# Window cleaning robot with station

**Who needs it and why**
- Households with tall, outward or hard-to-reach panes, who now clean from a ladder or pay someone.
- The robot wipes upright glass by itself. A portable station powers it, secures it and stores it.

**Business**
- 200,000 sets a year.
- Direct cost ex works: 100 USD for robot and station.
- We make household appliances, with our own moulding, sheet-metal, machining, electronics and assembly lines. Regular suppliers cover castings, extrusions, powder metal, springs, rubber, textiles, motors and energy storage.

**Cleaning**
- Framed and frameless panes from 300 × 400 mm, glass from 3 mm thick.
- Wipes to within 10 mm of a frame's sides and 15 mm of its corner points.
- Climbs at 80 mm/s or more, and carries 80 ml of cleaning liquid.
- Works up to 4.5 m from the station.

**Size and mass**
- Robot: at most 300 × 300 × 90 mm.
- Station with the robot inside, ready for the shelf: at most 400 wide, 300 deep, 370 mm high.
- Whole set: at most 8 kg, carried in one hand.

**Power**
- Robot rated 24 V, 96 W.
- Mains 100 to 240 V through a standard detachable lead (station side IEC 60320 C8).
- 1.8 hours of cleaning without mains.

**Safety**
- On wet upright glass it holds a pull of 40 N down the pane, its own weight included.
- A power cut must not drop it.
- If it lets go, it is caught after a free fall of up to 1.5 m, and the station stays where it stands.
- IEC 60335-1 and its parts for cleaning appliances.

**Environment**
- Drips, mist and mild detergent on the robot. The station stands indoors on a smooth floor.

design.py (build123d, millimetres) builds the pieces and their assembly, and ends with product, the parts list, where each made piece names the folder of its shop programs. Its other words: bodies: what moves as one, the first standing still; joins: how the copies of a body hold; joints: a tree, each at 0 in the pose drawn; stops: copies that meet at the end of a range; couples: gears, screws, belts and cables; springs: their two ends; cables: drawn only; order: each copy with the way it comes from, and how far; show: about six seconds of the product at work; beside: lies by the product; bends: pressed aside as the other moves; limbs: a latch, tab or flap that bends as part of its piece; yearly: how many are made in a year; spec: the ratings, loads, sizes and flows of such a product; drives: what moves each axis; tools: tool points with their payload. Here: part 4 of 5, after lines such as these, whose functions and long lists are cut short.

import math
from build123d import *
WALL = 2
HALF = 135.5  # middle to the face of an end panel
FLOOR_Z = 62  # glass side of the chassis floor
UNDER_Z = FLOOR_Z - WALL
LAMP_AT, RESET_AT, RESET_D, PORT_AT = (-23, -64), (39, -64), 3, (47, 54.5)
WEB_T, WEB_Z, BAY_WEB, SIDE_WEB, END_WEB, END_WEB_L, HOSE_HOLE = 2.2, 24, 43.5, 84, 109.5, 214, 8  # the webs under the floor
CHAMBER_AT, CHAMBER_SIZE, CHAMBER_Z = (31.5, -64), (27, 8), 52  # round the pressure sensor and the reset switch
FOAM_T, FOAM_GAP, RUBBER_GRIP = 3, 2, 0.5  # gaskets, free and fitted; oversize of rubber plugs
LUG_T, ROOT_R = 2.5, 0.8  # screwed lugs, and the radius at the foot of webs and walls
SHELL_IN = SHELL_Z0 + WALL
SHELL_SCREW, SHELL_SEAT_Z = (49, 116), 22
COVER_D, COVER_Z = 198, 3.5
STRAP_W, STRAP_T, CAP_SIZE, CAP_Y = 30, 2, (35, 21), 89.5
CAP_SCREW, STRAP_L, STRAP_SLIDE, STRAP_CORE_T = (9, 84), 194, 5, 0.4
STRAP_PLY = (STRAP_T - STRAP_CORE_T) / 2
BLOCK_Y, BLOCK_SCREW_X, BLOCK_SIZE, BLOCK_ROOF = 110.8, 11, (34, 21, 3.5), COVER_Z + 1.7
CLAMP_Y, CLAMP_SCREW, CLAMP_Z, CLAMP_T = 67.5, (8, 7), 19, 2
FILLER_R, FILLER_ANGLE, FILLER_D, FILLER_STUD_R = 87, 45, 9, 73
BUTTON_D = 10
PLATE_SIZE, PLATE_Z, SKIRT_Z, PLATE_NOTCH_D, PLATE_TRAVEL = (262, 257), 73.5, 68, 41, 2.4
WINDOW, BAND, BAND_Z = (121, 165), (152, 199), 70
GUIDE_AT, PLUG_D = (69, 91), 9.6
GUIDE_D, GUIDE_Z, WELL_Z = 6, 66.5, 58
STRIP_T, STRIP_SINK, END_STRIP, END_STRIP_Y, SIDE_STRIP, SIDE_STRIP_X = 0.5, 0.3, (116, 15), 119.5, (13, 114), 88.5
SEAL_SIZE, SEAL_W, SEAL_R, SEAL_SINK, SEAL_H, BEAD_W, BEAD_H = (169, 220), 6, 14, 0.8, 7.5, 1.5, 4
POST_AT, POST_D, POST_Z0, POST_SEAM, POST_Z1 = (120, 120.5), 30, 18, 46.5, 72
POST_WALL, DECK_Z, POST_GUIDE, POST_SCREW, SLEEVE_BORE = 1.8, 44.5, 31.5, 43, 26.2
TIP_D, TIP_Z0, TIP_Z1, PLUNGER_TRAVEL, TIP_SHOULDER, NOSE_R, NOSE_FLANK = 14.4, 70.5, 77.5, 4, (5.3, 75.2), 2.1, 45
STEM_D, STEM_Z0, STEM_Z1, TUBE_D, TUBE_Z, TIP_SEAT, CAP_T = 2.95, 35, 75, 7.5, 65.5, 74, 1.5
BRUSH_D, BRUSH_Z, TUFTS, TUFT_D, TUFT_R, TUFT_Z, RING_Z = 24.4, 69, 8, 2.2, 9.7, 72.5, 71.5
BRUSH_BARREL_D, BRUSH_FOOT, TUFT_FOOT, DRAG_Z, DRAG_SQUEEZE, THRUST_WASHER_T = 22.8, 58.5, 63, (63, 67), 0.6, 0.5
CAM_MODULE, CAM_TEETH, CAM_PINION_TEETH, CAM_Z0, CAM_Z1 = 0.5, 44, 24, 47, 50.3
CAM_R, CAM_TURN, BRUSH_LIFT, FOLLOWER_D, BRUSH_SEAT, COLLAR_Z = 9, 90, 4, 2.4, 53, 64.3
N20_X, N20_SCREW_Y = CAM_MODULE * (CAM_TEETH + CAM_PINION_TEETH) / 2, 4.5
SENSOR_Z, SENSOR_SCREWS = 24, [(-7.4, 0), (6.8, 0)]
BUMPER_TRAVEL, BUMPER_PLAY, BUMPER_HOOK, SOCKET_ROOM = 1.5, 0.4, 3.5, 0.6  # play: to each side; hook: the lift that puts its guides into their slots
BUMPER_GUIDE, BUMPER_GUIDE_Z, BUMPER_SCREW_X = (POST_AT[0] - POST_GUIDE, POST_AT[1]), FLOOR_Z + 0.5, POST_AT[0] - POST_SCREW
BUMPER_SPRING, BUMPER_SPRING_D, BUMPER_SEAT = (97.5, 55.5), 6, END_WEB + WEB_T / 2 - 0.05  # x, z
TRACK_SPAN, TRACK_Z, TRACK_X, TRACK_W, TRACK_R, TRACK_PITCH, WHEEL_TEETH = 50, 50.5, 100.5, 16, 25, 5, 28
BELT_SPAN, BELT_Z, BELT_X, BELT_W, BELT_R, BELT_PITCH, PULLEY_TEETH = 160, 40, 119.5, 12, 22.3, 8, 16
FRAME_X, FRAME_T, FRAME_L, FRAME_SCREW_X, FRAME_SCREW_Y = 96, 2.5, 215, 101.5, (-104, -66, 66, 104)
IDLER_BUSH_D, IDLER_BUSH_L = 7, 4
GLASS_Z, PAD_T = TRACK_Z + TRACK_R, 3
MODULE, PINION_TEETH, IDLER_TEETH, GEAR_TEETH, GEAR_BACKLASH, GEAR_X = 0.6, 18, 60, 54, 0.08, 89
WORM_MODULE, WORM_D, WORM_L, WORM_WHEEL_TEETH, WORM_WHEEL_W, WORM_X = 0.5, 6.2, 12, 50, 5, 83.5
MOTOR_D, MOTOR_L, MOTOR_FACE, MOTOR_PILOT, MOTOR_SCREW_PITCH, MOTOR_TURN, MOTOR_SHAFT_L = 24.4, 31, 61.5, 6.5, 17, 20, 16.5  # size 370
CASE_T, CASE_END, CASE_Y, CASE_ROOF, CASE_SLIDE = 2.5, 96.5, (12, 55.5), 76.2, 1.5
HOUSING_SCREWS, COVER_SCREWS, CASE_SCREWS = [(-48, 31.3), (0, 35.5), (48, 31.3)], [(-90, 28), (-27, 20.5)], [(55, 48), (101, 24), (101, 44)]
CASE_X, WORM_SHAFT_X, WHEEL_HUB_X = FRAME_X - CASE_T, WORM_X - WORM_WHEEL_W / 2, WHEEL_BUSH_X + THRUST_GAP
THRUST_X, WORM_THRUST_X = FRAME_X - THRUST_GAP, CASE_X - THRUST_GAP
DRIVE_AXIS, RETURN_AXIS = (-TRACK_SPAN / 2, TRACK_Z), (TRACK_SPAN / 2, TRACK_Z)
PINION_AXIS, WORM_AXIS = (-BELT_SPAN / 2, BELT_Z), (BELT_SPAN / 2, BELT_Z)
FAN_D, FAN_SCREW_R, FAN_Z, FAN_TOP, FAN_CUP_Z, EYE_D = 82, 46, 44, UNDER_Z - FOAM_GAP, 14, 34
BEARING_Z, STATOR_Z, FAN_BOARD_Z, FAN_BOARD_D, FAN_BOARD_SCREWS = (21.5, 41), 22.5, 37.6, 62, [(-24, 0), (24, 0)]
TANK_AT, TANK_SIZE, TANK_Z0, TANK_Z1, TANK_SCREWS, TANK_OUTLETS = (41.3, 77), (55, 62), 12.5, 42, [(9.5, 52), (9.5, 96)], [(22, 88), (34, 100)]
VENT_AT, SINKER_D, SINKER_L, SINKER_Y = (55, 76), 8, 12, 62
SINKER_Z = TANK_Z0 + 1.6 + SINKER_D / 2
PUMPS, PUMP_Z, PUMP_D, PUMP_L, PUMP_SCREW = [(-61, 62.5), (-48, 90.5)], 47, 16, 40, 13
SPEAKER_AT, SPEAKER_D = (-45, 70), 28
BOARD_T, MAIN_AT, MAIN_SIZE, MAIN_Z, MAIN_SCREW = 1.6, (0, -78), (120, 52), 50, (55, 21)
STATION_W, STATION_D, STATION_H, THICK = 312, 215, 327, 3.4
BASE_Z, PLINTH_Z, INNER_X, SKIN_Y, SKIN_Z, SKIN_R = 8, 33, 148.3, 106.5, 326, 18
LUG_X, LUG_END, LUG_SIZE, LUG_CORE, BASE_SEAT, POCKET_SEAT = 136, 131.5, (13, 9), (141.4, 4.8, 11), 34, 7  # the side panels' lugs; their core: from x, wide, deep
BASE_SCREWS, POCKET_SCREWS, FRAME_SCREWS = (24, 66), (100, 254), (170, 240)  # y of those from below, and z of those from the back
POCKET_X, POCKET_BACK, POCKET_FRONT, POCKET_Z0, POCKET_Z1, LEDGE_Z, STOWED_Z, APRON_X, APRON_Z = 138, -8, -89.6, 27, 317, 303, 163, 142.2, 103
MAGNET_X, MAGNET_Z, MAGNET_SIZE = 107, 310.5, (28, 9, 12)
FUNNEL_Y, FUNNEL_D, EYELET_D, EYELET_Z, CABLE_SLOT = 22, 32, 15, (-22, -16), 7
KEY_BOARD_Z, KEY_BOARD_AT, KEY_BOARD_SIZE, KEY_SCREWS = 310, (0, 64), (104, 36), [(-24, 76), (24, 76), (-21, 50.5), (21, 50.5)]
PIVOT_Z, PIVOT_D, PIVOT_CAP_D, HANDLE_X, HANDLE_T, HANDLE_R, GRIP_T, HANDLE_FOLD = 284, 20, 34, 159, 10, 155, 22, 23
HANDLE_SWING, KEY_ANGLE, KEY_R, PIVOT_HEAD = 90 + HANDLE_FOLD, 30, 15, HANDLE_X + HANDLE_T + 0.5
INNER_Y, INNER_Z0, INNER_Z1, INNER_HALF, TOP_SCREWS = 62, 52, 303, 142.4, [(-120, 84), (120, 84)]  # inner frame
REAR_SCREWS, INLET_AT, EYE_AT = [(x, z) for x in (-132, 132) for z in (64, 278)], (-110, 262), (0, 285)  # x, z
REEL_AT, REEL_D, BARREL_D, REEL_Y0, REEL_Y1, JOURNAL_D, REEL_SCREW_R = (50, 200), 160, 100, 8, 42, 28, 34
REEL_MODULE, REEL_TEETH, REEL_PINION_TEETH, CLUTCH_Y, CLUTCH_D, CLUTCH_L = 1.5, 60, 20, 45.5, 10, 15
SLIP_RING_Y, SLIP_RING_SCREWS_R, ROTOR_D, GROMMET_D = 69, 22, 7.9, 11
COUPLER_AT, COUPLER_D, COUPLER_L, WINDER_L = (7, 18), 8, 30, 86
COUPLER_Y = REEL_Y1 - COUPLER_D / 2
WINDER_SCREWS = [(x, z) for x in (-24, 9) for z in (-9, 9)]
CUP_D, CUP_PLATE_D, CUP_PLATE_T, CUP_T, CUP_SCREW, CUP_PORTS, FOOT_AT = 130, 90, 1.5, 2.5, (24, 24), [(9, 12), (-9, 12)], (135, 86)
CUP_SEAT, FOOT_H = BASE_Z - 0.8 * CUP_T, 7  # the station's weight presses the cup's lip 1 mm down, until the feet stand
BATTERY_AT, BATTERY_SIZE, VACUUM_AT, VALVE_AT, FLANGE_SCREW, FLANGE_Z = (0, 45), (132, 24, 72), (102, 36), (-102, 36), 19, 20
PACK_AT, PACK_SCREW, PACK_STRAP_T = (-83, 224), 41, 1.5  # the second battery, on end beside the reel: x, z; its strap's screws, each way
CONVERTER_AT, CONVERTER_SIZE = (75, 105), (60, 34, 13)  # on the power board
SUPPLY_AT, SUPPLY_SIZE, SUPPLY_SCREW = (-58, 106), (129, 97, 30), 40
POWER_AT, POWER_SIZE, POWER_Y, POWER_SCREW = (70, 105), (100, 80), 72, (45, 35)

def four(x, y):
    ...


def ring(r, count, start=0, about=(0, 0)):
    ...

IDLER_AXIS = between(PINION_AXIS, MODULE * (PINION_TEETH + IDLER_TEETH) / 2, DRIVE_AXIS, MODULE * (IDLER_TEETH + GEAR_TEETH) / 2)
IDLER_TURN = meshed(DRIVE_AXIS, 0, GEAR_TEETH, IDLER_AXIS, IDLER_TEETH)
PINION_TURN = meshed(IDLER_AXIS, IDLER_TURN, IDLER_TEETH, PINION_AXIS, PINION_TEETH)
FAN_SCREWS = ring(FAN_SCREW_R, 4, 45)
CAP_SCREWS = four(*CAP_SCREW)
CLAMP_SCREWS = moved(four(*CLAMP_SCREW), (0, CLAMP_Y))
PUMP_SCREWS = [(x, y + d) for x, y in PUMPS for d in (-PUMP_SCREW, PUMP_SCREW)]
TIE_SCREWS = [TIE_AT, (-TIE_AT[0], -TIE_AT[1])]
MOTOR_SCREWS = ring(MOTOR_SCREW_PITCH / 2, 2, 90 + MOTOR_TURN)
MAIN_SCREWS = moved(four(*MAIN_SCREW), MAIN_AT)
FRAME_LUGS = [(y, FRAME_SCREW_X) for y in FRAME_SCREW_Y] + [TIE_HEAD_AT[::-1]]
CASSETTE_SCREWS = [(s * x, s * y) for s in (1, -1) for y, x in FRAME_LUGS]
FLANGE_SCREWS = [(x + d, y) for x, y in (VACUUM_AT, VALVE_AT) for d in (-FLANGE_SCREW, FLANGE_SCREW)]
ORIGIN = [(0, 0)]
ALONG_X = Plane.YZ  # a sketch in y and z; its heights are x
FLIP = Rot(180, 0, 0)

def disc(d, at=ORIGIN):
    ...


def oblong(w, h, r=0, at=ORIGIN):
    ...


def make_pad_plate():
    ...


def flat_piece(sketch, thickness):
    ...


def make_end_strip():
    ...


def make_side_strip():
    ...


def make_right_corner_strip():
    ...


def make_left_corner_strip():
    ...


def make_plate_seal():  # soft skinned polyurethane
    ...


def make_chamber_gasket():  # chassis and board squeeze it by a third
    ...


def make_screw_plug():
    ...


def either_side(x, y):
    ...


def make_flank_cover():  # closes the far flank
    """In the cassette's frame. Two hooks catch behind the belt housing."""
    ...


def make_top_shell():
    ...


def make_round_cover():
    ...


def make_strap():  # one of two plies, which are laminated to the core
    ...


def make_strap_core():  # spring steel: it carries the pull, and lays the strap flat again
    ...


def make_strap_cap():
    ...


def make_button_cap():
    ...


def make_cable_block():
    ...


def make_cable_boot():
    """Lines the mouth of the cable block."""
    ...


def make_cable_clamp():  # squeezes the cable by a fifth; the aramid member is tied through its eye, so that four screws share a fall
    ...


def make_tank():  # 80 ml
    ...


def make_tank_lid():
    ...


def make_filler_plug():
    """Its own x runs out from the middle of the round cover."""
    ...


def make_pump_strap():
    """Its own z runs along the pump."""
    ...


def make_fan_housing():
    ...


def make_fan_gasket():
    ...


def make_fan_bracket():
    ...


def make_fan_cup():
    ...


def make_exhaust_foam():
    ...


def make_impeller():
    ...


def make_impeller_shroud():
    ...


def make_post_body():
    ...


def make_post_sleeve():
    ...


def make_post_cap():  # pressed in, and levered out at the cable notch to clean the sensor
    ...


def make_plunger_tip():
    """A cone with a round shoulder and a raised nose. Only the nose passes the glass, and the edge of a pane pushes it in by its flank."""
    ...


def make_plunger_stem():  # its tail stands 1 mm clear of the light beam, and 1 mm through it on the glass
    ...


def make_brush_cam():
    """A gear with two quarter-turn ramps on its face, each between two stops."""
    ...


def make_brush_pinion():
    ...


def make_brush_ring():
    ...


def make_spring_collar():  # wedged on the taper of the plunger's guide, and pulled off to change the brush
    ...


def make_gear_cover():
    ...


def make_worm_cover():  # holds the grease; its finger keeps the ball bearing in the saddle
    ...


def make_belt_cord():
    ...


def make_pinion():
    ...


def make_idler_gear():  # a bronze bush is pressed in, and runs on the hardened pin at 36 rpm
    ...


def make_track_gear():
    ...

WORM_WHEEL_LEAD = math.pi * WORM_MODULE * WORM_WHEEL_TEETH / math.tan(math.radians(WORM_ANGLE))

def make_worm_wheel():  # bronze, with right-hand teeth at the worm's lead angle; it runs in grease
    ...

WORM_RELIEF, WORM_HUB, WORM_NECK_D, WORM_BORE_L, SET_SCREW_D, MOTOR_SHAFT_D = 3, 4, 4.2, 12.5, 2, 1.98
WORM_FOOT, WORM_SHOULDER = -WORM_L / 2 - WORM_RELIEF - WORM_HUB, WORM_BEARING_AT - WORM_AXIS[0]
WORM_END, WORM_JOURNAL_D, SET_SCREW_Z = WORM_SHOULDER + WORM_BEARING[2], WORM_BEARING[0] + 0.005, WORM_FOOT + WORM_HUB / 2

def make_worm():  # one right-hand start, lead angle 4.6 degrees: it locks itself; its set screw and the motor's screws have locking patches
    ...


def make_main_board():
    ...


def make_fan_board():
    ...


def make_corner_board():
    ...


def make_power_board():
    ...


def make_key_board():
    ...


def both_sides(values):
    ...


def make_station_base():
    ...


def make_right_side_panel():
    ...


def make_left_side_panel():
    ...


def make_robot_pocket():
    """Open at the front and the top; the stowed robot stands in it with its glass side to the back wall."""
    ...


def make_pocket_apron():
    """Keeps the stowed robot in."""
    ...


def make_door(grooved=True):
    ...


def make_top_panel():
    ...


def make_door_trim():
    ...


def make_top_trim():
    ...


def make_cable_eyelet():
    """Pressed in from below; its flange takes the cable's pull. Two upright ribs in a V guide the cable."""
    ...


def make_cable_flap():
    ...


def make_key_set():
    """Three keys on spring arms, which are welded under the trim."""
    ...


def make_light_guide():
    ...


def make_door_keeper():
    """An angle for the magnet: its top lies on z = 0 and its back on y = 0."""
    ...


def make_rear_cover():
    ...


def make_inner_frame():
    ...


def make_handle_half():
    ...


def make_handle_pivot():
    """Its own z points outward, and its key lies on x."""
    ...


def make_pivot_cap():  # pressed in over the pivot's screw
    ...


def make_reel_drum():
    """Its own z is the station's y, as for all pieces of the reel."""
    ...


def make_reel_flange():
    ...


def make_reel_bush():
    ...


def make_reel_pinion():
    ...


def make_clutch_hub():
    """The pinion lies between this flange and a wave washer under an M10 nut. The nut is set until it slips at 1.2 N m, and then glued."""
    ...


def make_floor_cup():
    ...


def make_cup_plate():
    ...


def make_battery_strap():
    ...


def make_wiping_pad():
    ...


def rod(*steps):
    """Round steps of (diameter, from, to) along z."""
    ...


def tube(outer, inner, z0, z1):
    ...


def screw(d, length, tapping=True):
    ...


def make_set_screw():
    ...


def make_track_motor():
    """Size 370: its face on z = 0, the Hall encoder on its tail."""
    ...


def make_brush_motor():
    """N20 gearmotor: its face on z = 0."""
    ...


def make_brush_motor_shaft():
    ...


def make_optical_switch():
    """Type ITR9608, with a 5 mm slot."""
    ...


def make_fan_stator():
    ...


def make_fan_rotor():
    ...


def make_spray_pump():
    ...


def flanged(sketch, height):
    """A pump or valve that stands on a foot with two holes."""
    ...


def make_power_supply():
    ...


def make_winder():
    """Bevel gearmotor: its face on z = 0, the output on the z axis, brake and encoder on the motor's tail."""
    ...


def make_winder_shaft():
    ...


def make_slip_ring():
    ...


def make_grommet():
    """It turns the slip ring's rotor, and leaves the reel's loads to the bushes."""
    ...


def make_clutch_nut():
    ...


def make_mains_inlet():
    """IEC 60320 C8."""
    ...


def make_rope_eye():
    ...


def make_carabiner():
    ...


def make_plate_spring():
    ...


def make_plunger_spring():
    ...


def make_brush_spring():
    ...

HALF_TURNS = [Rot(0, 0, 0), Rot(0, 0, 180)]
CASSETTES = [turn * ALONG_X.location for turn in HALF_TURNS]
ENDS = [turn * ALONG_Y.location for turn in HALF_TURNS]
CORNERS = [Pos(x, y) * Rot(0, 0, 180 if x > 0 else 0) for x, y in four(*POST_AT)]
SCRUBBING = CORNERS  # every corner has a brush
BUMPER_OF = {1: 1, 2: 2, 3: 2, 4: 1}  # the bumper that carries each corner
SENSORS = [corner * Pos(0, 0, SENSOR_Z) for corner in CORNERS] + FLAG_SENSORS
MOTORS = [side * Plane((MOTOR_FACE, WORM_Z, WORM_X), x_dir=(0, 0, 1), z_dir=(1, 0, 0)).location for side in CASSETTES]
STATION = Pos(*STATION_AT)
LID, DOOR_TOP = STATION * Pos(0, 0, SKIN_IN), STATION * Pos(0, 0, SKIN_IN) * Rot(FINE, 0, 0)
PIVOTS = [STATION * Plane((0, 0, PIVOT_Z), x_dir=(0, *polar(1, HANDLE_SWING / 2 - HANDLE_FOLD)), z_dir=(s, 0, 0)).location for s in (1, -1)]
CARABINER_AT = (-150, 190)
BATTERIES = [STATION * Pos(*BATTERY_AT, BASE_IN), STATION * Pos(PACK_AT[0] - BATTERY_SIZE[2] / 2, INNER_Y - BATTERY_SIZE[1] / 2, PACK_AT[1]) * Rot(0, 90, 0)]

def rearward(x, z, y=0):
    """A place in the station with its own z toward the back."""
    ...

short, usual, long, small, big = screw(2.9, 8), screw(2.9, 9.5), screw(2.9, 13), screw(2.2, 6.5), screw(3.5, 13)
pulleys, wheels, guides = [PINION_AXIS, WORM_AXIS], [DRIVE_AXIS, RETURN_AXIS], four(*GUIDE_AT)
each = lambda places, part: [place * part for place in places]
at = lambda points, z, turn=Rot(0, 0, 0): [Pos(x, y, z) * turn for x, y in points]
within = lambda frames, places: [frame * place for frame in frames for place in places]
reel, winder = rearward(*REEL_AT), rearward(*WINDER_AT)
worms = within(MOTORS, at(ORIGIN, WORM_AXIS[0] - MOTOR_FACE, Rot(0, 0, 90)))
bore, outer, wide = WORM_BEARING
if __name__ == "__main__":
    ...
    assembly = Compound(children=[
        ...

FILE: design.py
        *each(within(CASSETTES, at([(0, BELT_Z)], BELT_X)), make_belt_cord()),  # Belt cord
        *each(within(CASSETTES, at([DRIVE_AXIS], 0)), make_track_gear()),  # Track gear
        *each(within(CASSETTES, at([IDLER_AXIS], 0, Rot(0, 0, IDLER_TURN))), make_idler_gear()),  # Idler gear
        *each(within(CASSETTES, at([IDLER_AXIS], (GEAR_X + THRUST_X - IDLER_BUSH_L) / 2)), tube(IDLER_BUSH_D, 4.04, 0, IDLER_BUSH_L)),  # Idler bush
        *each(within(CASSETTES, at([PINION_AXIS], 0, Rot(0, 0, PINION_TURN))), make_pinion()),  # Pinion
        *each(within(CASSETTES, at([WORM_AXIS], 0)), make_worm_wheel()),  # Worm wheel
        *each(MOTORS, make_track_motor()),  # Track motor
        *each(MOTORS, rod((MOTOR_SHAFT_D, 0.05 - MOTOR_L, MOTOR_SHAFT_L))),  # Track motor shaft
        *each(within(MOTORS, at(MOTOR_SCREWS, CASE_T)), screw(3, 5, False)),  # Motor screw
        *each(worms, make_worm()),  # Worm
        *each(within(worms, at(ORIGIN, WORM_SHOULDER)), tube(outer, 4.7, 0, wide)),  # Worm bearing
        *each(within(worms, at(ORIGIN, WORM_SHOULDER)), tube(4.3, bore, 0, wide)),  # Worm bearing inner ring
        *each(within(worms, at([(0, MOTOR_SHAFT_D / 2 + 3)], SET_SCREW_Z, Rot(-90, 0, 0))), make_set_screw()),  # Set screw
        *each(CASSETTES, make_gear_cover()),  # Gear cover
        *each(CASSETTES, make_worm_cover()),  # Worm cover
        *each(within(CASSETTES, at(COVER_SCREWS, FRAME_X - WALL, FLIP)), usual),  # Cover screw
        *each(within(CASSETTES, at(CASE_SCREWS, CASE_X - WALL, FLIP)), long),  # Case screw
        *each(at(CASSETTE_SCREWS, FLOOR_Z), usual),  # Cassette screw
        *each(at(TIE_SCREWS, WEB_Z - LUG_T, FLIP), usual),  # Tie screw
        CASSETTES[1] * make_flank_cover(),  # Flank cover-1
        # Corners: each senses the edge and scrubs
        *each(CORNERS, make_post_body()),  # Post body
        *each(CORNERS, make_post_sleeve()),  # Post sleeve

        *each(CORNERS, make_post_cap()),  # Post cap
        *each(SENSORS, make_corner_board()),  # Corner board
        *each(within(SENSORS, at(ORIGIN, BOARD_T)), make_optical_switch()),  # Optical switch
        *each(within(SENSORS, at(SENSOR_SCREWS, BOARD_T)), small),  # Sensor screw
        *each(CORNERS, make_plunger_stem()),  # Plunger stem
        *each(within(CORNERS, at(ORIGIN, TUBE_Z)), make_plunger_spring()),  # Plunger spring
        *each(CORNERS, make_plunger_tip()),  # Plunger tip
        *each(within(SCRUBBING, at([(N20_X, 0)], DECK_Z)), make_brush_motor()),  # Brush motor
        *each(within(SCRUBBING, at([(N20_X, 0)], DECK_Z, Rot(0, 0, 180 / CAM_PINION_TEETH))), make_brush_motor_shaft()),  # Brush motor shaft
        *each(within(SCRUBBING, at([(N20_X, -N20_SCREW_Y), (N20_X, N20_SCREW_Y)], POST_SEAM - 1)), screw(1.6, 3, False)),  # Brush motor screw
        *each(within(SCRUBBING, at([(N20_X, 0)], 0, Rot(0, 0, 180 / CAM_PINION_TEETH))), make_brush_pinion()),  # Brush pinion
        *each(SCRUBBING, make_brush_cam()),  # Brush cam
        *each(SCRUBBING, make_brush_ring()),  # Brush ring
        *each(within(SCRUBBING, at(ring(TUFT_R, TUFTS), 0)), rod((TUFT_D + 0.08, TUFT_FOOT, TUFT_Z))),  # Bristle tuft
        *each(within(SCRUBBING, at(ORIGIN, BRUSH_SEAT)), tube(11, 8, 0, THRUST_WASHER_T)),  # Thrust washer
        *each(within(SCRUBBING, at(ORIGIN, BRUSH_SEAT + THRUST_WASHER_T)), make_brush_spring()),  # Brush spring
        *each(SCRUBBING, make_spring_collar()),  # Spring collar
        *each(SCRUBBING, tube(25.8, BRUSH_BARREL_D - 2 * DRAG_SQUEEZE, *DRAG_Z)),  # Drag ring
        *each(at(four(BUMPER_SCREW_X, POST_AT[1]), POST_SEAM + LUG_T), usual),  # Corner screw
        # Fan
        Pos(0, 0, FAN_TOP) * make_fan_gasket(),  # Fan gasket-1
        Pos(0, 0, 0) * make_fan_housing(),  # Fan housing-1
        Pos(0, 0, 0) * make_fan_bracket(),  # Fan bracket-1
        *[Pos(0, 0, z) * tube(9, 6, 0, 4) for z in BEARING_Z],  # Fan bearing
        *[Pos(0, 0, z) * tube(5.6, 4, 0, 4) for z in BEARING_Z],  # Fan bearing inner ring
        Pos(0, 0, FAN_BOARD_Z) * FLIP * make_fan_board(),  # Fan board-1
        *each(at(FAN_BOARD_SCREWS, FAN_BOARD_Z - BOARD_T, FLIP), short),  # Fan board screw
        Pos(0, 0, 0) * make_fan_stator(),  # Fan stator-1
        Pos(0, 0, 0) * make_fan_rotor(),  # Fan rotor-1
        Pos(0, 0, 0) * make_impeller(),  # Impeller-1
        Pos(0, 0, 0) * make_impeller_shroud(),  # Impeller shroud-1
        Pos(0, 0, 0) * make_fan_cup(),  # Fan cup-1
        Pos(0, 0, FAN_CUP_Z + 1.7) * make_exhaust_foam(),  # Exhaust foam-1
        *each(at(FAN_SCREWS, FAN_Z - 2 * WALL, FLIP), long),  # Fan screw
        # Spray and control
        *each(at(PUMPS, PUMP_Z, ALONG_X.location), make_spray_pump()),  # Spray pump
        *each(at(PUMPS, PUMP_Z, ALONG_X.location), make_pump_strap()),  # Pump strap
        *each(at(PUMP_SCREWS, PUMP_Z - 2, FLIP), usual),  # Pump screw
        Pos(*CHAMBER_AT, (CHAMBER_Z + MAIN_Z - FOAM_T) / 2) * make_chamber_gasket(),  # Chamber gasket-1
        Pos(*MAIN_AT, MAIN_Z) * FLIP * make_main_board(),  # Main board-1
        *each(at(MAIN_SCREWS, MAIN_Z - BOARD_T, FLIP), usual),  # Main board screw
        # Top shell
        Pos(0, 0, 0) * make_top_shell(),  # Top shell-1
        Pos(0, 0, 0) * make_round_cover(),  # Round cover-1
        *[Pos(0, 0, COVER_Z - z) * make_strap() for z in (STRAP_PLY, STRAP_T)],  # Strap
        Pos(0, 0, COVER_Z - STRAP_PLY - STRAP_CORE_T) * make_strap_core(),  # Strap core-1
        Pos(0, CAP_Y) * make_strap_cap(),  # Strap cap-1
        Pos(0, -CAP_Y) * Rot(0, 0, 180) * make_button_cap(),  # Button cap-1
        Pos(0, -CAP_Y) * rod((BUTTON_D, 0, 0.45), (6, 0.45, 14)),  # Robot button-1
        *each(at(CAP_SCREWS, SHELL_IN), usual),  # Cap screw
        Pos(0, BLOCK_Y) * make_cable_block(),  # Cable block-1
        Pos(0, BLOCK_Y) * make_cable_boot(),  # Cable boot-1
        *each(at(ring(BLOCK_SCREW_X, 2, 0, (0, BLOCK_Y)), SHELL_IN), small),  # Block screw
        Pos(0, CLAMP_Y, CLAMP_Z) * make_cable_clamp(),  # Cable clamp-1
        *each(at(CLAMP_SCREWS, CLAMP_Z + CLAMP_T), usual),  # Clamp screw
        Pos(*SPEAKER_AT, SHELL_IN) * rod((SPEAKER_D, 0, 2.5), (14, 2.5, 6)),  # Speaker-1
        Pos(0, 0, 0) * make_tank(),  # Tank-1
        Pos(0, 0, 0) * make_tank_lid(),  # Tank lid-1
        Pos(*VENT_AT, TANK_Z1 + 1.6) * rod((8, 0, 0.3)),  # Tank vent-1
        *each(at([(x, SINKER_Y) for x, _ in TANK_OUTLETS], SINKER_Z, Rot(90, 0, 0)), tube(SINKER_D, 3.8, 0, SINKER_L)),  # Pickup sinker
        *each(at(TANK_SCREWS, TANK_Z1), usual),  # Tank screw
        Rot(0, 0, FILLER_ANGLE) * make_filler_plug(),  # Filler plug-1
        *each(at(four(*SHELL_SCREW), SHELL_SEAT_Z + 2.5), usual),  # Shell screw
        # Floating plate
        Pos(0, 0, FLOOR_Z - SEAL_SINK) * make_plate_seal(),  # Plate seal-1
        *each(at(guides, WELL_Z), make_plate_spring()),  # Plate spring
        Pos(0, 0, 0) * make_pad_plate(),  # Pad plate-1
        *each(at(guides, GUIDE_Z) + at(four(*BUMPER_GUIDE), BUMPER_GUIDE_Z), tube(9, 4.3, 0, 0.8)),  # Guide washer
        *each(at(guides, GUIDE_Z + 0.8) + at(four(*BUMPER_GUIDE), BUMPER_GUIDE_Z + 0.8), usual),  # Guide screw
        *each(at(guides, PLATE_Z) + at([LAMP_AT], FLOOR_Z), make_screw_plug()),  # Screw plug
        *each(at([(0, -END_STRIP_Y), (0, END_STRIP_Y)], PLATE_Z - STRIP_SINK), make_end_strip()),  # End strip
        *each(at([(SIDE_STRIP_X, 0), (-SIDE_STRIP_X, 0)], PLATE_Z - STRIP_SINK), make_side_strip()),  # Side strip
        *each(within(HALF_TURNS, at(ORIGIN, PLATE_Z - STRIP_SINK)), make_right_corner_strip()),  # Right corner strip
        *each(within(HALF_TURNS, at(ORIGIN, PLATE_Z - STRIP_SINK)), make_left_corner_strip()),  # Left corner strip
        # Station: base and floor cup
        STATION * make_station_base(),  # Station base-1
        *each(within([STATION], at(four(*FOOT_AT), BASE_Z)), rod((12, -FOOT_H, 0))),  # Foot
        STATION * make_floor_cup(),  # Floor cup-1
        STATION * Pos(0, 0, CUP_SEAT - CUP_PLATE_T) * make_cup_plate(),  # Cup plate-1
        *each(within([STATION], at(four(*CUP_SCREW), CUP_SEAT - CUP_PLATE_T, FLIP)), long),  # Cup screw
        *each(BATTERIES, flat_piece(oblong(*BATTERY_SIZE[:2], 6), BATTERY_SIZE[2])),  # Battery
        STATION * Pos(*VACUUM_AT, FLANGE_Z) * flanged(disc(27), 60),  # Vacuum pump-1
        STATION * Pos(*VALVE_AT, FLANGE_Z) * flanged(oblong(18, 16, 2), 34),  # Vent valve-1
        *each(within([STATION], at(FLANGE_SCREWS, FLANGE_Z + 2)), usual),  # Flange screw
        # Station: pocket, sides and door
        STATION * make_robot_pocket(),  # Robot pocket-1
        STATION * make_pocket_apron(),  # Pocket apron-1
        *each([rearward(x, MAGNET_Z, POCKET_BACK) for x in (-MAGNET_X, MAGNET_X)], flat_piece(oblong(*MAGNET_SIZE[:2]), MAGNET_SIZE[2])),  # Door magnet
        rearward(0, POCKET_Z0 + 1 + PLATE_SIZE[1] / 2, POCKET_BACK - PAD_T - 0.5) * make_wiping_pad(),  # Wiping pad-1
        STATION * make_right_side_panel(),  # Right side panel-1
        STATION * make_left_side_panel(),  # Left side panel-1
        *each([rearward(x, z, POCKET_SEAT + THICK) for x, z in both_sides(POCKET_SCREWS)], big),  # Pocket screw
        *each(within([STATION], at(both_sides(BASE_SCREWS), BASE_SEAT - THICK, FLIP)), big),  # Base screw
        STATION * make_door(),  # Door-1
        DOOR_TOP * make_door_trim(),  # Door trim-1
        DOOR_TOP * make_cable_flap(),  # Cable flap-1
        *each(within([DOOR_TOP], at([(-MAGNET_X, POCKET_BACK - 0.17), (MAGNET_X, POCKET_BACK - 0.17)], 0)), make_door_keeper()),  # Door keeper
        # Station: reel, frame and supply
        reel * make_reel_drum(),  # Reel drum-1
        reel * make_reel_flange(),  # Reel flange-1
        *each(within([reel], at(ring(REEL_SCREW_R, 3), REEL_Y0 - 2.5, FLIP)), usual),  # Reel screw
        *each([reel * Pos(0, 0, 3.8), reel * Pos(0, 0, INNER_Y) * FLIP], make_reel_bush()),  # Reel bush
        STATION * make_inner_frame(),  # Inner frame-1
        *each([rearward(x, z, INNER_Y + THICK) for x, z in both_sides(FRAME_SCREWS)], big),  # Frame screw
        winder * Pos(0, 0, INNER_Y + THICK) * make_winder(),  # Winder-1
        winder * make_winder_shaft(),  # Winder shaft-1
        *each(within([winder], at(WINDER_SCREWS, INNER_Y, FLIP)), screw(3, 8, False)),  # Winder screw
        winder * Pos(0, 0, CLUTCH_Y) * make_clutch_hub(),  # Clutch hub-1
        winder * Rot(0, 0, 180 / REEL_PINION_TEETH) * make_reel_pinion(),  # Reel pinion-1
        winder * Pos(0, 0, CLUTCH_Y + 7.1) * tube(20, 10.5, 0, 0.5),  # Clutch washer-1
        winder * Pos(0, 0, CLUTCH_Y + 7.7) * make_clutch_nut(),  # Clutch nut-1
        reel * Pos(0, 0, SLIP_RING_Y) * make_slip_ring(),  # Slip ring-1
        reel * rod((ROTOR_D, REEL_Y1 - 2, SLIP_RING_Y - 8.05)),  # Slip ring rotor-1
        reel * Pos(0, 0, REEL_Y1) * make_grommet(),  # Rotor grommet-1
        reel * Pos(*COUPLER_AT, COUPLER_Y) * Rot(0, 90, 0) * rod((COUPLER_D, -COUPLER_L / 2, COUPLER_L / 2)),  # Tether coupler-1
        *each(within([reel], at(ring(SLIP_RING_SCREWS_R, 3), SLIP_RING_Y + 2.4)), usual),  # Slip ring screw
        rearward(*SUPPLY_AT, INNER_Y + THICK) * make_power_supply(),  # Power supply-1
        *each(within([rearward(*SUPPLY_AT)], at(ring(SUPPLY_SCREW, 2), INNER_Y, FLIP)), screw(3, 8, False)),  # Supply screw
        rearward(*PACK_AT, INNER_Y - BATTERY_SIZE[1] - PACK_STRAP_T) * make_battery_strap(),  # Battery strap-1
        *each(within([rearward(*PACK_AT, INNER_Y - BATTERY_SIZE[1] - PACK_STRAP_T)], at(either_side(PACK_SCREW, 0), 0, FLIP)), usual),  # Battery screw
        rearward(*POWER_AT, POWER_Y) * make_power_board(),  # Power board-1
        rearward(*CONVERTER_AT, POWER_Y + BOARD_T) * flat_piece(oblong(*CONVERTER_SIZE[:2], 1), CONVERTER_SIZE[2]),  # Rail converter-1
        *each(within([rearward(*POWER_AT)], at(four(*POWER_SCREW), POWER_Y + BOARD_T)), usual),  # Power board screw
        # Station: top, back and handle
        STATION * make_top_panel(),  # Top panel-1
        LID * make_top_trim(),  # Top trim-1
        LID * Pos(0, FUNNEL_Y) * make_cable_eyelet(),  # Cable eyelet-1
        LID * make_key_set(),  # Key set-1
        LID * make_light_guide(),  # Light guide-1
        STATION * Pos(0, 0, KEY_BOARD_Z) * make_key_board(),  # Key board-1
        *each(within([STATION], at(KEY_SCREWS, KEY_BOARD_Z, FLIP)), usual),  # Key board screw
        *each(within([STATION], at(TOP_SCREWS, INNER_Z1 - THICK, FLIP)), big),  # Top screw
        STATION * make_rear_cover(),  # Rear cover-1
        *each([rearward(x, z, SKIN_Y - 3) for x, z in REAR_SCREWS], big),  # Rear screw
        rearward(*INLET_AT, SKIN_Y) * make_mains_inlet(),  # Mains inlet-1
        rearward(*EYE_AT, SKIN_Y) * make_rope_eye(),  # Rope eye-1
        STATION * Pos(*CARABINER_AT) * Rot(0, 0, 180) * make_carabiner(),  # Carabiner-1
        *each(within([STATION * Pos(0, 0, PIVOT_Z) * Rot(-HANDLE_FOLD, 0, 0)], [Rot(0, 0, 0), Rot(0, 180, 0)]), make_handle_half()),  # Handle half
        *each(PIVOTS, make_handle_pivot()),  # Handle pivot
        *each(within(PIVOTS, at(ORIGIN, 153)), big),  # Pivot screw
        *each(within(PIVOTS, at(ORIGIN, PIVOT_HEAD + 1.6)), make_pivot_cap()),  # Pivot cap
    ])


# ---------------------------------------------------------------- Product
X, Y, Z = Vector(1, 0, 0), Vector(0, 1, 0), Vector(0, 0, 1)
WHITE, LIGHT, GREY, DARK, SILVER = "#efeeeb plastic", "#c4c4c1 plastic", "#9c9d9d plastic", "#77797b plastic", "#c6c8ca paint"
COOL, BLACK, NATURAL, CREAM, POM, NYLON = "#bfc3c8 plastic", "#161616 plastic", "#f2efe4 plastic", "#e9e8dc plastic", "acetal (POM)", "PA6-GF30"


def made(material, finish, *names):
    return {name: {"folder": name.lower().replace(" ", "_"), "material": material, "finish": finish} for name in names}


def standard(size, *names):
    return {name: {"bought": size} for name in names}


def unit(name, what, finish, grams, **more):
    return {name: {"bought": what, "finish": finish, "grams": grams, **more}}


def tapped(d, pitch, depth, at):
    return [{"male": False, "d": d, "pitch": pitch, "from": [x, y, 0], "to": [x, y, depth]} for x, y in at]


def copies(name, *numbers):
    """Copies 1 to n, or from the first number to the second."""
    return [f"{name}-{k}" for k in range(numbers[0] if len(numbers) > 1 else 1, numbers[-1] + 1)]


def put(names, way=None, travel=40):
    return {"put": [names] if isinstance(names, str) else names, **({"from": list(way), "travel": travel} if way else {})}


def built(name, steps, way=None, travel=40):
    """A group that is built aside, and the step that puts it in."""
    return [{"group": name, "steps": steps}, put("@" + name, way, travel)]


def named_in(steps):
    return [name for step in steps for name in (named_in(step["steps"]) if "group" in step else step["put"]) if name[0] != "@"]


def spot(place, x=0, y=0, z=0):
    return [round(v, 3) for v in (place * Pos(x, y, z)).position]


def scrub(angle):
    return {f"scrubber {k}": angle for k in range(1, 5)}


def hinge(name, on, at, axis, **more):
    return {"name": name, "type": "hinge", "on": on, "moves": name, "at": at, "axis": list(axis), **more}


TRACK_MOTOR, BRUSH_MOTOR = "DC motor 370, 24 V 12 W, 14 mN m at 6000 rpm, with Hall encoder", "N20 gear motor 24 V 1.5 W, 50:1, 370 rpm"
FAN_MOTOR, SLIP_RING = "frameless brushless outer-rotor motor 24 V 85 W, 34000 rpm", "capsule slip ring 22 mm, 6 ways, 5 A"
WINDER = "bevel gear motor 24 V 8 W, 130 rpm, back-drivable, with Hall encoder and spring-applied brake"
pieces = {
    **made("PC-ABS", "#e4e2df plastic", "Chassis", "Pad plate"),
    **made("PC-ABS", WHITE, "Top shell", "Flank cover", "Belt housing", "Pocket apron", "Handle half"),
    **made("PC-ABS V0", WHITE, "Station base", "Right side panel", "Left side panel", "Robot pocket"),
    **made("PC-ABS", LIGHT, "End panel", "Nozzle head", "Nozzle back", "Post cap", "Cable block"),
    **made("PC-ABS", "#aaaaa8 plastic", "Post body"),
    **made("PC-ABS", DARK, "Post sleeve"),
    **made("PC-ABS", SILVER, "Round cover", "Door trim", "Top trim", "Key set", "Pivot cap"),
    **made("PC-ABS", COOL, "Door", "Cable flap"),
    **made("PC-ABS V0", COOL, "Top panel", "Rear cover"),
    **made("PA6-GF30 V0", DARK, "Inner frame"),
    **made("ABS", NATURAL, "Tank", "Tank lid", "Spring collar"),
    **made("ABS", BLACK, "Fan housing", "Fan cup"),
    **made("PC", GREY, "Strap cap", "Button cap"),
    **made("PC", "clear", "Light guide"),
    **made(NYLON, DARK, "Drive frame", "Worm case", "Gear cover", "Worm cover", "Fan bracket", "Impeller", "Impeller shroud", "Handle pivot"),
    **made("PA6", "#1747a0 plastic", "Brush ring"),
    **made("PA6", "#c79a12 plastic", "Belt shoe"),
    **made("PA6", NATURAL, "Brush pinion", "Reel drum", "Reel flange", "Cable eyelet"),
    **made(POM, GREY, "Track wheel", "Wheel flange", "Belt pulley", "Pulley flange"),
    **made(POM, NATURAL, "Brush cam", "Reel bush", "Reel pinion"),
    **made(POM, BLACK, "Plunger tip"),
    **made("rubber EPDM", "black rubber", "Track", "Drive belt", "Port cover", "Slot cover", "Reset plug", "Pump strap", "Floor cup"),
    **made("silicone", "#8b8987 rubber", "Screw plug", "Filler plug"),
    **made("TPU", GREY, "Cable boot"),
    **made("foam", "#d8222a rubber", "Plate seal"),
    **made("foam", "black rubber", "Exhaust foam", "Fan gasket", "Chamber gasket"),
    **made("fabric", CREAM, "End strip", "Side strip", "Right corner strip", "Left corner strip"),
    **made("fabric", GREY, "Strap", "Wiping pad"),
    **made("stainless steel 304", "stainless steel", "Worm shaft", "Pinion shaft", "Wheel shaft", "Plunger stem", "Plate spring", "Plunger spring", "Brush spring", "Bumper spring"),
    **made("galvanised steel DX51D", "zinc steel", "Cable clamp", "Cup plate", "Door keeper", "Battery strap"),
    **made("stainless spring steel 301", "stainless steel", "Strap core"),
    **made("stainless steel 303", "stainless steel", "Worm"),
    **made("phosphor bronze", "bronze", "Worm wheel"),
    **made("sintered steel", "steel", "Track gear", "Idler gear", "Pinion"),
    **made("brass C360", "brass", "Clutch hub"),
    **made("sintered bronze", "bronze", "Bush"),
    **made("FR4", "green plastic", "Main board", "Fan board", "Corner board", "Power board", "Key board"),
    **standard("TAPPING 2.9x9.5", "Housing screw", "Cover screw", "Cassette screw", "Tie screw", "Corner screw", "Pump screw", "Main board screw", "Cap screw", "Clamp screw", "Tank screw",
               "Shell screw", "Guide screw", "Flange screw", "Reel screw", "Slip ring screw", "Power board screw", "Key board screw", "Battery screw"),
    **standard("TAPPING 2.9x8", "Fan board screw"),
    **standard("TAPPING 2.9x13", "Case screw", "Fan screw", "Cup screw"),
    **standard("TAPPING 2.2x6.5", "Sensor screw", "Block screw"),
    **standard("TAPPING 3.5x13", "Pocket screw", "Base screw", "Frame screw", "Top screw", "Rear screw", "Pivot screw"),
    **standard("ISO7045 M3x5", "Motor screw"),
    **standard("ISO7045 M3x8", "Winder screw", "Supply screw"),
    **standard("ISO7045 M1.6x3", "Brush motor screw"),
    **standard("ISO4026 M2x3", "Set screw"),
    **standard("ISO7089 M4", "Guide washer"),
    **standard("ISO2338 4x16", "Idler pin"),
    **standard("BEARING 683", "Worm bearing", "Worm bearing inner ring"),
    **standard("BEARING 684", "Fan bearing", "Fan bearing inner ring"),
    **standard("DIN137 M10", "Clutch washer"),
    **standard("ISO4035 M10", "Clutch nut"),
    **standard("FOOT 12x7", "Foot"),
    **unit("Track motor", TRACK_MOTOR, "zinc steel", 66, threads=tapped(3, 0.5, -4, MOTOR_SCREWS)),
    **unit("Track motor shaft", TRACK_MOTOR, "stainless steel", 1.3),
    **unit("Brush motor", BRUSH_MOTOR, "brass", 9, threads=tapped(1.6, 0.35, -2.5, [(0, -N20_SCREW_Y), (0, N20_SCREW_Y)])),
    **unit("Brush motor shaft", BRUSH_MOTOR, "stainless steel", 1),
    **unit("Fan stator", FAN_MOTOR, "copper", 17),
    **unit("Fan rotor", FAN_MOTOR, "blackened steel", 26),
    **unit("Winder", WINDER, "zinc steel", 200, threads=tapped(3, 0.5, 6, WINDER_SCREWS)),
    **unit("Winder shaft", WINDER, "stainless steel", 8),
    **unit("Slip ring", SLIP_RING, BLACK, 24),
    **unit("Slip ring rotor", SLIP_RING, BLACK, 4),
    **unit("Spray pump", "micro diaphragm pump 24 V 2 W, 2 bar, with check valves", NATURAL, 22),
    **unit("Vacuum pump", "diaphragm vacuum pump 24 V 5 W, 65 kPa, with check valve and pressure switch", "zinc steel", 75),
    **unit("Vent valve", "solenoid valve 24 V 2 W, normally closed", BLACK, 22),
    **unit("Battery", "lithium-ion pack 6 x 21700, 21.9 V 4.5 Ah, with protection and thermistor", "#2a62b8 plastic", 470),
    **unit("Power supply", "enclosed class II power supply 100-240 V to 27 V, 130 W, with current limit and fuse", BLACK, 360, threads=tapped(3, 0.5, 6, ring(SUPPLY_SCREW, 2))),
    **unit("Rail converter", "step-up converter module, 19-25 V to 27 V, 130 W", BLACK, 40),
    **unit("Mains inlet", "snap-in mains inlet IEC 60320 C8, 2.5 A", BLACK, 6),
    **unit("Robot button", "sealed push button 10 mm, 24 V 50 mA", SILVER, 2),
    **unit("Optical switch", "slotted optical switch ITR9608, 3.3 V 12 mA", BLACK, 0.6),
    **unit("Tank vent", "self-adhesive PTFE vent membrane 8 mm", NATURAL, 0.02),
    **unit("Pickup sinker", "hose sinker 8 x 12", "stainless steel", 3.7, material="stainless steel 304"),
    **unit("Speaker", "speaker 28 mm, 8 ohm 1 W", BLACK, 6),
    **unit("Door magnet", "magnetic catch 28 x 9 x 12, 15 N", GREY, 9),
    **unit("Bristle tuft", "nylon bristle tuft 2.3 mm", BLACK, 0.04, material="PA6"),
    **unit("Drag ring", "felt-faced foam ring 21.6 x 25.8 x 4, 6 kPa at 30 %", BLACK, 0.1, material="foam"),
    **unit("Idler bush", "oiled sintered bronze sleeve bush 4 x 7 x 4, ISO 2795", "bronze", 0.7, material="sintered bronze"),
    **unit("Thrust washer", "PTFE washer 8 x 11 x 0.5", NATURAL, 0.05, material="PTFE"),
    **unit("Ball jet", "ball jet 4 mm with swirl chamber, orifice 0.3, 60 degree cone", LIGHT, 0.04, material=POM),
    **unit("Port membrane", "self-adhesive PTFE vent membrane 10 x 6", NATURAL, 0.02),
    **unit("Track cord", "endless aramid cord sleeve 240 x 15 x 0.3", BLACK, 1, material="fabric"),
    **unit("Belt cord", "endless aramid cord sleeve 448 x 11 x 0.3", BLACK, 1.4, material="fabric"),
    **unit("Rotor grommet", "rubber grommet 7.5 x 11 x 2.5", "black rubber", 0.4, material="rubber"),
    **unit("Tether coupler", "keyed in-line plug and socket 8 mm, 3 ways, 30 V 6 A", BLACK, 4),
    **unit("Rope eye", "screw eye 3.5 x 13 with collar", "stainless steel", 4, threads=[{"male": True, "d": 3.5, "pitch": -1.3, "from": [0, 0, 0], "to": [0, 0, -13]}]),
    **unit("Carabiner", "aluminium carabiner 67 mm", "aluminium", 12),
}
bodies, joints, couples, drives, stops, springs, joins = {}, [], [], [], [], [], []

# Robot: covers in the floor
floor_plugs = ["Port cover-1", "Slot cover-1", "Reset plug-1"]
robot_order = [put("Chassis-1"), put([*floor_plugs, "Port membrane-1"], -Z, 12), put("Screw plug-5", Z, 10)]
joins += [*([name, "Chassis-1", "press"] for name in (*floor_plugs, "Screw plug-5")), ["Port membrane-1", "Chassis-1", "glue"]]

# Robot: track cassettes. Motor, worm 50:1, belt 1:1, pinion, idler and gear 3:1
for k, (side, out, place) in enumerate((("right", X, CASSETTES[0]), ("left", -X, CASSETTES[1])), 1):
    one = lambda name: f"{name}-{k}"
    some = lambda name, count: copies(name, count * (k - 1) + 1, count * k)
    bushes, frame, case, bearing = some("Bush", 8), one("Drive frame"), one("Worm case"), [one("Worm bearing"), one("Worm bearing inner ring")]
    wheels, shafts, pulleys, wheel_flanges, pulley_flanges = (some(name, 2) for name in ("Track wheel", "Wheel shaft", "Belt pulley", "Wheel flange", "Pulley flange"))
    turning = {
        "track": ([wheels[0], wheel_flanges[0], shafts[0], one("Track gear")], DRIVE_AXIS, TRACK_X + 8),
        "return wheel": ([wheels[1], wheel_flanges[1], shafts[1]], RETURN_AXIS, TRACK_X + 8),
        "idler": ([one("Idler gear"), one("Idler bush")], IDLER_AXIS, GEAR_X + 2),
        "pinion": ([one("Pinion"), one("Pinion shaft"), pulleys[0], pulley_flanges[0]], PINION_AXIS, TRACK_X + 8),
        "worm wheel": ([one("Worm wheel"), one("Worm shaft"), pulleys[1], pulley_flanges[1]], WORM_AXIS, TRACK_X + 8),
    }
    for name, (members, axis, x) in turning.items():
        bodies[f"{side} {name}"] = members
        joints.append(hinge(f"{side} {name}", "robot", spot(place, *axis, x), X))
    bodies[f"{side} motor"] = [one("Track motor shaft"), one("Worm"), one("Set screw"), bearing[1]]
    joints.append(hinge(f"{side} motor", "robot", spot(MOTORS[k - 1], z=-5), Y))
    couples += [
        {"follows": f"{side} return wheel", "drive": f"{side} track", "between": wheels[::-1], "belt": one("Track")},
        {"follows": f"{side} idler", "drive": f"{side} track", "ratio": -GEAR_TEETH / IDLER_TEETH, "between": [one("Idler gear"), one("Track gear")]},
        {"follows": f"{side} pinion", "drive": f"{side} idler", "ratio": -IDLER_TEETH / PINION_TEETH, "between": [one("Pinion"), one("Idler gear")]},
        {"follows": f"{side} worm wheel", "drive": f"{side} pinion", "between": pulleys[::-1], "belt": one("Drive belt")},
        {"follows": f"{side} motor", "drive": f"{side} worm wheel", "ratio": -WORM_WHEEL_TEETH, "between": [one("Worm"), one("Worm wheel")]},
    ]
    drives.append({"joint": f"{side} track", "by": [one("Track motor"), one("Track motor shaft")], "rated": 0.7, "peak": 1.1, "speed": 240, "brake": True})
    seats = (frame, case, frame, case, frame, frame, one("Belt housing"), one("Belt housing"))
    joins += [[name, seat, "press"] for name, seat in (*zip(bushes, seats), (one("Idler pin"), frame), (one("Idler bush"), one("Idler gear")), (bearing[1], one("Worm")))]
    joins += [[hub, shaft_name, "press"] for hub, shaft_name in (*zip(wheels, shafts), (one("Track gear"), shafts[0]), (one("Pinion"), one("Pinion shaft")), (pulleys[0], one("Pinion shaft")),
                                                                 (one("Worm wheel"), one("Worm shaft")), (pulleys[1], one("Worm shaft")))]
    joins += [[ring_name, wheel_name, "weld"] for ring_name, wheel_name in zip(wheel_flanges + pulley_flanges, wheels + pulleys)]
    joins += [[one("Belt shoe"), one("Belt housing"), "glue"], [one("Track"), one("Track cord"), "overmould"], [one("Drive belt"), one("Belt cord"), "overmould"]]
    along = Y * out.X
    corded = lambda belt, cords, way: built(f"{side} {belt.lower()} with cords", [put(one(cords)), put(one(belt), out, 20)], way, 20)
    robot_order += built(f"{side} cassette", [
        put(frame), put([bushes[0], one("Idler pin")], -out, 15), put([bushes[2], *bushes[4:6]], out, 15), put(shafts, out),
        *built(f"{side} track unit", [put(wheels), *corded("Track", "Track cord", out), put(wheel_flanges, out, 10)], out, 30),
        *built(f"{side} belt housing", [put(one("Belt housing")), put(bushes[6:], -out, 15), put(one("Belt shoe"), out, 10)], out, 20),
        put(some("Housing screw", len(HOUSING_SCREWS)), -out),
        *built(f"{side} motor unit", [
            put(case), put(bushes[1], -out, 15), put(bushes[3], out, 15), *built(f"{side} worm", [put(one("Worm")), put(bearing, along, 10)], -out, 20),
            put([one("Track motor"), one("Track motor shaft")], -along, 25), put(some("Motor screw", 2), along, 10), put(one("Set screw"), -out, 10),
            {**put(one("Worm wheel"), -out, 20), "lead": round(WORM_WHEEL_LEAD), "at": spot(place, *WORM_AXIS, WORM_X)}, put(one("Worm shaft"), out, 60),
        ], -out, 45),
        put(one("Pinion shaft"), out, 60),
        *built(f"{side} belt unit", [put(pulleys), *corded("Drive belt", "Belt cord", -out), put(pulley_flanges, -out, 10)], out, 25),
        put([one("Track gear"), one("Pinion")], -out, 20), *built(f"{side} idler unit", [put(one("Idler gear")), put(one("Idler bush"), -out, 10)], -out, 20),
        put([one("Gear cover"), one("Worm cover")], -out, 35), put(some("Cover screw", len(COVER_SCREWS)) + some("Case screw", len(CASE_SCREWS)), -out, 15),
    ], -Z, 70)
    robot_order += [put(some("Cassette screw", len(FRAME_LUGS)), Z, 15), put(one("Tie screw"), -Z, 15)]

# Robot: corners
corner_order = {}
for k, place in enumerate(CORNERS, 1):
    one = lambda name: f"{name}-{k}"
    plunger, body, bumper = f"plunger {k}", one("Post body"), f"bumper {BUMPER_OF[k]}"
    bodies[plunger] = [one("Plunger stem"), one("Plunger tip")]
    joints.append({"name": plunger, "type": "slide", "on": bumper, "moves": plunger, "at": spot(place, z=50), "axis": list(-Z), "range": [0, PLUNGER_TRAVEL]})
    stops += [{"joint": plunger, "at": 0, "between": [one("Plunger stem"), body]}, {"joint": plunger, "at": PLUNGER_TRAVEL, "between": [one("Plunger tip"), body]}]
    springs.append({"copy": one("Plunger spring"), "from": [bumper, spot(place, z=TUBE_Z)], "to": [plunger, spot(place, z=TIP_SEAT)]})
    joins += [[one("Plunger tip"), one("Plunger stem"), "press"], [one("Post sleeve"), body, "glue"], [one("Post cap"), body, "press"], [one("Optical switch"), one("Corner board"), "solder"]]
    scrubber, brush, motor, tufts = f"scrubber {k}", f"brush lift {k}", f"brush motor {k}", copies("Bristle tuft", TUFTS * (k - 1) + 1, TUFTS * k)
    bodies.update({scrubber: [one("Brush cam")], brush: [one("Brush ring"), one("Thrust washer"), *tufts], motor: [one("Brush motor shaft"), one("Brush pinion")]})
    joints += [hinge(scrubber, bumper, spot(place, z=CAM_Z0 + 2), Z), hinge(motor, bumper, spot(place, N20_X, 0, DECK_Z), Z),
               {"name": brush, "type": "screw", "on": scrubber, "moves": brush, "at": spot(place, z=BRUSH_SEAT), "axis": list(Z), "pitch": BRUSH_LIFT * 360 / CAM_TURN, "range": [0, CAM_TURN]}]
    stops += [{"joint": brush, "at": end, "between": [one("Brush ring"), one("Brush cam")]} for end in (0, CAM_TURN)]
    couples.append({"follows": motor, "drive": scrubber, "ratio": -CAM_TEETH / CAM_PINION_TEETH, "between": [one("Brush pinion"), one("Brush cam")]})
    drives.append({"joint": scrubber, "by": [one("Brush motor"), one("Brush motor shaft")], "rated": 0.035, "peak": 0.1, "speed": 1200})
    springs.append({"copy": one("Brush spring"), "from": [brush, spot(place, z=BRUSH_SEAT + THRUST_WASHER_T)], "to": [bumper, spot(place, z=COLLAR_Z)]})
    joins += [[one("Brush pinion"), one("Brush motor shaft"), "press"], [one("Spring collar"), body, "press"], [one("Drag ring"), one("Post sleeve"), "glue"], *([tuft, one("Brush ring"), "press"] for tuft in tufts)]
    inside = [put([one("Brush motor"), one("Brush motor shaft")], -Z), put(copies("Brush motor screw", 2 * k - 1, 2 * k), Z, 10), put(one("Brush pinion"), Z, 15), put(one("Brush cam"), Z, 25),
              *built(f"sleeve {k}", [put(one("Post sleeve")), put(one("Drag ring"), -Z, 25)], Z, 35),
              *built(f"brush {k}", [put(one("Brush ring")), put(tufts, Z, 12)], Z, 25), put(one("Thrust washer"), Z, 25), put(one("Brush spring"), Z, 25), put(one("Spring collar"), Z, 15)]
    corner_order[k] = built(f"corner {k}", [
        put(body), *inside, put(one("Plunger stem"), -Z, 60), put(one("Plunger spring"), Z, 25), put(one("Plunger tip"), Z, 15),
        *built(f"sensor {k}", [put(one("Post cap")), put(one("Corner board"), Z, 10), put(one("Optical switch"), Z, 10), put(copies("Sensor screw", 2 * k - 1, 2 * k), Z, 20)], -Z, 25),
    ], -Z, 70)

# Robot: bumpers. The window's frame pushes panel and posts in, and a flag of the chassis breaks the beam of the switch on the side that has touched.
# The frame bears within 11 mm of the guides, which are 15 long. A knock on the edge far from the glass rocks the bumper 3 degrees in its play, which breaks the beam too
for end, out in ((1, -Y), (2, Y)):
    bumper, head, jets, coils = f"bumper {end}", f"Nozzle head-{end}", copies("Ball jet", 3 * end - 2, 3 * end), copies("Bumper spring", 2 * end - 1, 2 * end)
    first, second = ks = [k for k in BUMPER_OF if BUMPER_OF[k] == end]
    of_flags = lambda name: [f"{name}-{k + len(CORNERS)}" for k in ks]
    flag_screws = [name for k in ks for name in copies("Sensor screw", 2 * (k + len(CORNERS)) - 1, 2 * (k + len(CORNERS)))]
    steps = [put(f"End panel-{end}"), put(head, -out, 15), put(jets, out, 10), put(f"Nozzle back-{end}", -out, 15),
             put(of_flags("Corner board"), -out, 25), put(of_flags("Optical switch"), -out, 15), put(flag_screws, -out, 20),
             *corner_order[first], *corner_order[second], put([f"Corner screw-{k}" for k in ks], Z, 30), put(coils, -out, 25)]
    # It is pushed on against its springs, and then lifted into the floor's slots
    robot_order += [{"group": bumper, "steps": steps}, {"put": ["@" + bumper], "path": [list(-Z * BUMPER_HOOK), list(out * 40)]}, put(of_flags("Guide washer"), Z, 15), put(of_flags("Guide screw"), Z, 20)]
    carried = [name for name in named_in(steps) if name not in coils and not any(name in members for members in bodies.values())]
    bodies[bumper] = carried + of_flags("Guide washer") + of_flags("Guide screw")
    joints.insert(0, {"name": bumper, "type": "slide", "on": "robot", "moves": bumper, "at": spot(ENDS[end - 1], 0, UNDER_Z, POST_AT[1]), "axis": list(-out), "range": [0, BUMPER_TRAVEL]})
    stops += [{"joint": bumper, "at": 0, "between": [f"Post body-{first}", "Chassis-1"]}, {"joint": bumper, "at": BUMPER_TRAVEL, "between": [f"Post sleeve-{first}", "Chassis-1"]}]
    springs += [{"copy": name, "from": ["robot", spot(ENDS[end - 1], *at, BUMPER_SEAT)], "to": [bumper, spot(ENDS[end - 1], *at, HALF - WALL)]} for name, at in zip(coils, either_side(*BUMPER_SPRING))]
    joins += [[head, f"End panel-{end}", "weld"], [f"Nozzle back-{end}", head, "weld"], *([name, head, "press"] for name in jets),
              *([switch, its_board, "solder"] for switch, its_board in zip(of_flags("Optical switch"), of_flags("Corner board")))]
robot_order.append(put("Flank cover-1", -X, 25))
joins.append(["Flank cover-1", "Belt housing-2", "snap"])

# Robot: fan, pumps and main board
bodies["fan"] = ["Fan rotor-1", "Impeller-1", "Impeller shroud-1", *copies("Fan bearing inner ring", 2)]
joints.append(hinge("fan", "robot", [0, 0, BEARING_Z[1]], -Z))  # the blades' tips trail
drives.append({"joint": "fan", "by": ["Fan stator-1", "Fan rotor-1"], "rated": 0.02, "peak": 0.04, "speed": 204000})  # 121 m/s at the blades' tips give 8.8 kPa with no flow, and 8 kPa on the glass
joins += [["Fan stator-1", "Fan bracket-1", "glue"], ["Impeller-1", "Fan rotor-1", "glue"], ["Impeller shroud-1", "Impeller-1", "weld"], ["Exhaust foam-1", "Fan cup-1", "glue"], ["Fan gasket-1", "Fan housing-1", "glue"],
          ["Fan bearing-1", "Fan bracket-1", "glue"], ["Fan bearing-2", "Fan bracket-1", "press"], *([f"Fan bearing inner ring-{k}", "Fan rotor-1", "press"] for k in (1, 2))]
robot_order += built("fan unit", [
    put("Fan bracket-1"), put("Fan board-1", -Z, 25), put(copies("Fan board screw", 2), -Z, 10), put("Fan stator-1", -Z, 20),
    *built("rotor", [put("Fan rotor-1"), put(["Fan bearing-1", "Fan bearing inner ring-1"], Z)], -Z), put(["Fan bearing-2", "Fan bearing inner ring-2"], Z, 15),
    *built("impeller", [put("Impeller-1"), put("Impeller shroud-1", Z, 10)], Z, 15), put("Fan housing-1", Z, 25), put("Fan gasket-1", Z, 10),
    *built("exhaust", [put("Fan cup-1"), put("Exhaust foam-1", Z, 35)], -Z, 35),
], -Z, 60)
joins += [["Chamber gasket-1", "Chassis-1", "glue"], *([f"Pump strap-{k}", f"Spray pump-{k}", "clamp"] for k in (1, 2))]
robot_order += [put(copies("Fan screw", 4), -Z, 20), put(copies("Spray pump", 2), -Z, 60), put(copies("Pump strap", 2), -Z, 60), put(copies("Pump screw", 4), -Z, 15),
                put("Chamber gasket-1", -Z, 20), put("Main board-1", -Z, 50), put(copies("Main board screw", 4), -Z, 15)]

# Robot: top shell and floating plate
robot_order += built("shell", [
    put("Top shell-1"), put("Round cover-1", -Z, 15), *built("strap", [put("Strap-1"), put("Strap core-1", -Z, 10), put("Strap-2", -Z, 10)], -Z, 10),
    put(["Strap cap-1", "Button cap-1"], -Z, 15), put(copies("Cap screw", 4), Z, 15), put("Robot button-1", -Z, 20),
    *built("cable entry", [put("Cable block-1"), put("Cable boot-1", -Z, 12)], -Z, 15), put(copies("Block screw", 2), Z, 15), put("Cable clamp-1", Z, 15), put(copies("Clamp screw", 4), Z, 15), put("Speaker-1", Z, 15),
    *built("tank", [put("Tank-1"), put(copies("Pickup sinker", 2), Z, 35), put("Tank lid-1", Z, 15), put("Tank vent-1", Z, 10)], Z, 45), put(copies("Tank screw", 2), Z, 15), put("Filler plug-1", -Z, 15),
], -Z, 60)
strips = [*copies("End strip", 2), *copies("Side strip", 2), *copies("Right corner strip", 2), *copies("Left corner strip", 2)]
robot_order += [put(copies("Shell screw", 4), Z), put("Plate seal-1", Z, 25), put(copies("Plate spring", 4), Z, 25), put("Pad plate-1", Z, 20),
                put(copies("Guide washer", 4), Z, 15), put(copies("Guide screw", 4), Z, 20), put(copies("Screw plug", 4), Z, 10), put(strips, Z, 10)]
bodies["plate"] = ["Pad plate-1", *copies("Screw plug", 4), *strips]
joints.append({"name": "plate", "type": "slide", "on": "robot", "moves": "plate", "at": [*GUIDE_AT, GUIDE_Z - 1], "axis": list(-Z), "range": [0, PLATE_TRAVEL]})
stops += [{"joint": "plate", "at": 0, "between": ["Pad plate-1", "Guide washer-1"]}, {"joint": "plate", "at": PLATE_TRAVEL, "between": ["Pad plate-1", "Chassis-1"]}]
springs += [{"copy": f"Plate spring-{k}", "from": ["robot", [x, y, WELL_Z]], "to": ["plate", [x, y, BAND_Z - WALL]]} for k, (x, y) in enumerate(four(*GUIDE_AT), 1)]
joins += [["Robot button-1", "Button cap-1", "glue"], ["Tank vent-1", "Tank lid-1", "glue"], ["Cable boot-1", "Cable block-1", "glue"], ["Speaker-1", "Top shell-1", "glue"], ["Tank lid-1", "Tank-1", "weld"], ["Filler plug-1", "Tank-1", "press"],
          *([name, "Strap core-1", "glue"] for name in copies("Strap", 2)), ["Plate seal-1", "Chassis-1", "glue"], *([name, "Pad plate-1", "press"] for name in copies("Screw plug", 4)), *([name, "Pad plate-1", "glue"] for name in strips)]
bodies = {"station": ["Station base-1"], "robot": [name for name in named_in(robot_order) if not any(name in members for members in bodies.values())], **bodies}
joints.insert(0, {"name": "pane", "type": "turn-slide", "on": "station", "moves": "robot", "at": [0, 0, 40], "axis": list(Z), "about": list(X),
                  "range": {"slide": [0, 500], "turn": [0, 90]}, "after": {"pane.slide": 150}, "loose": True})
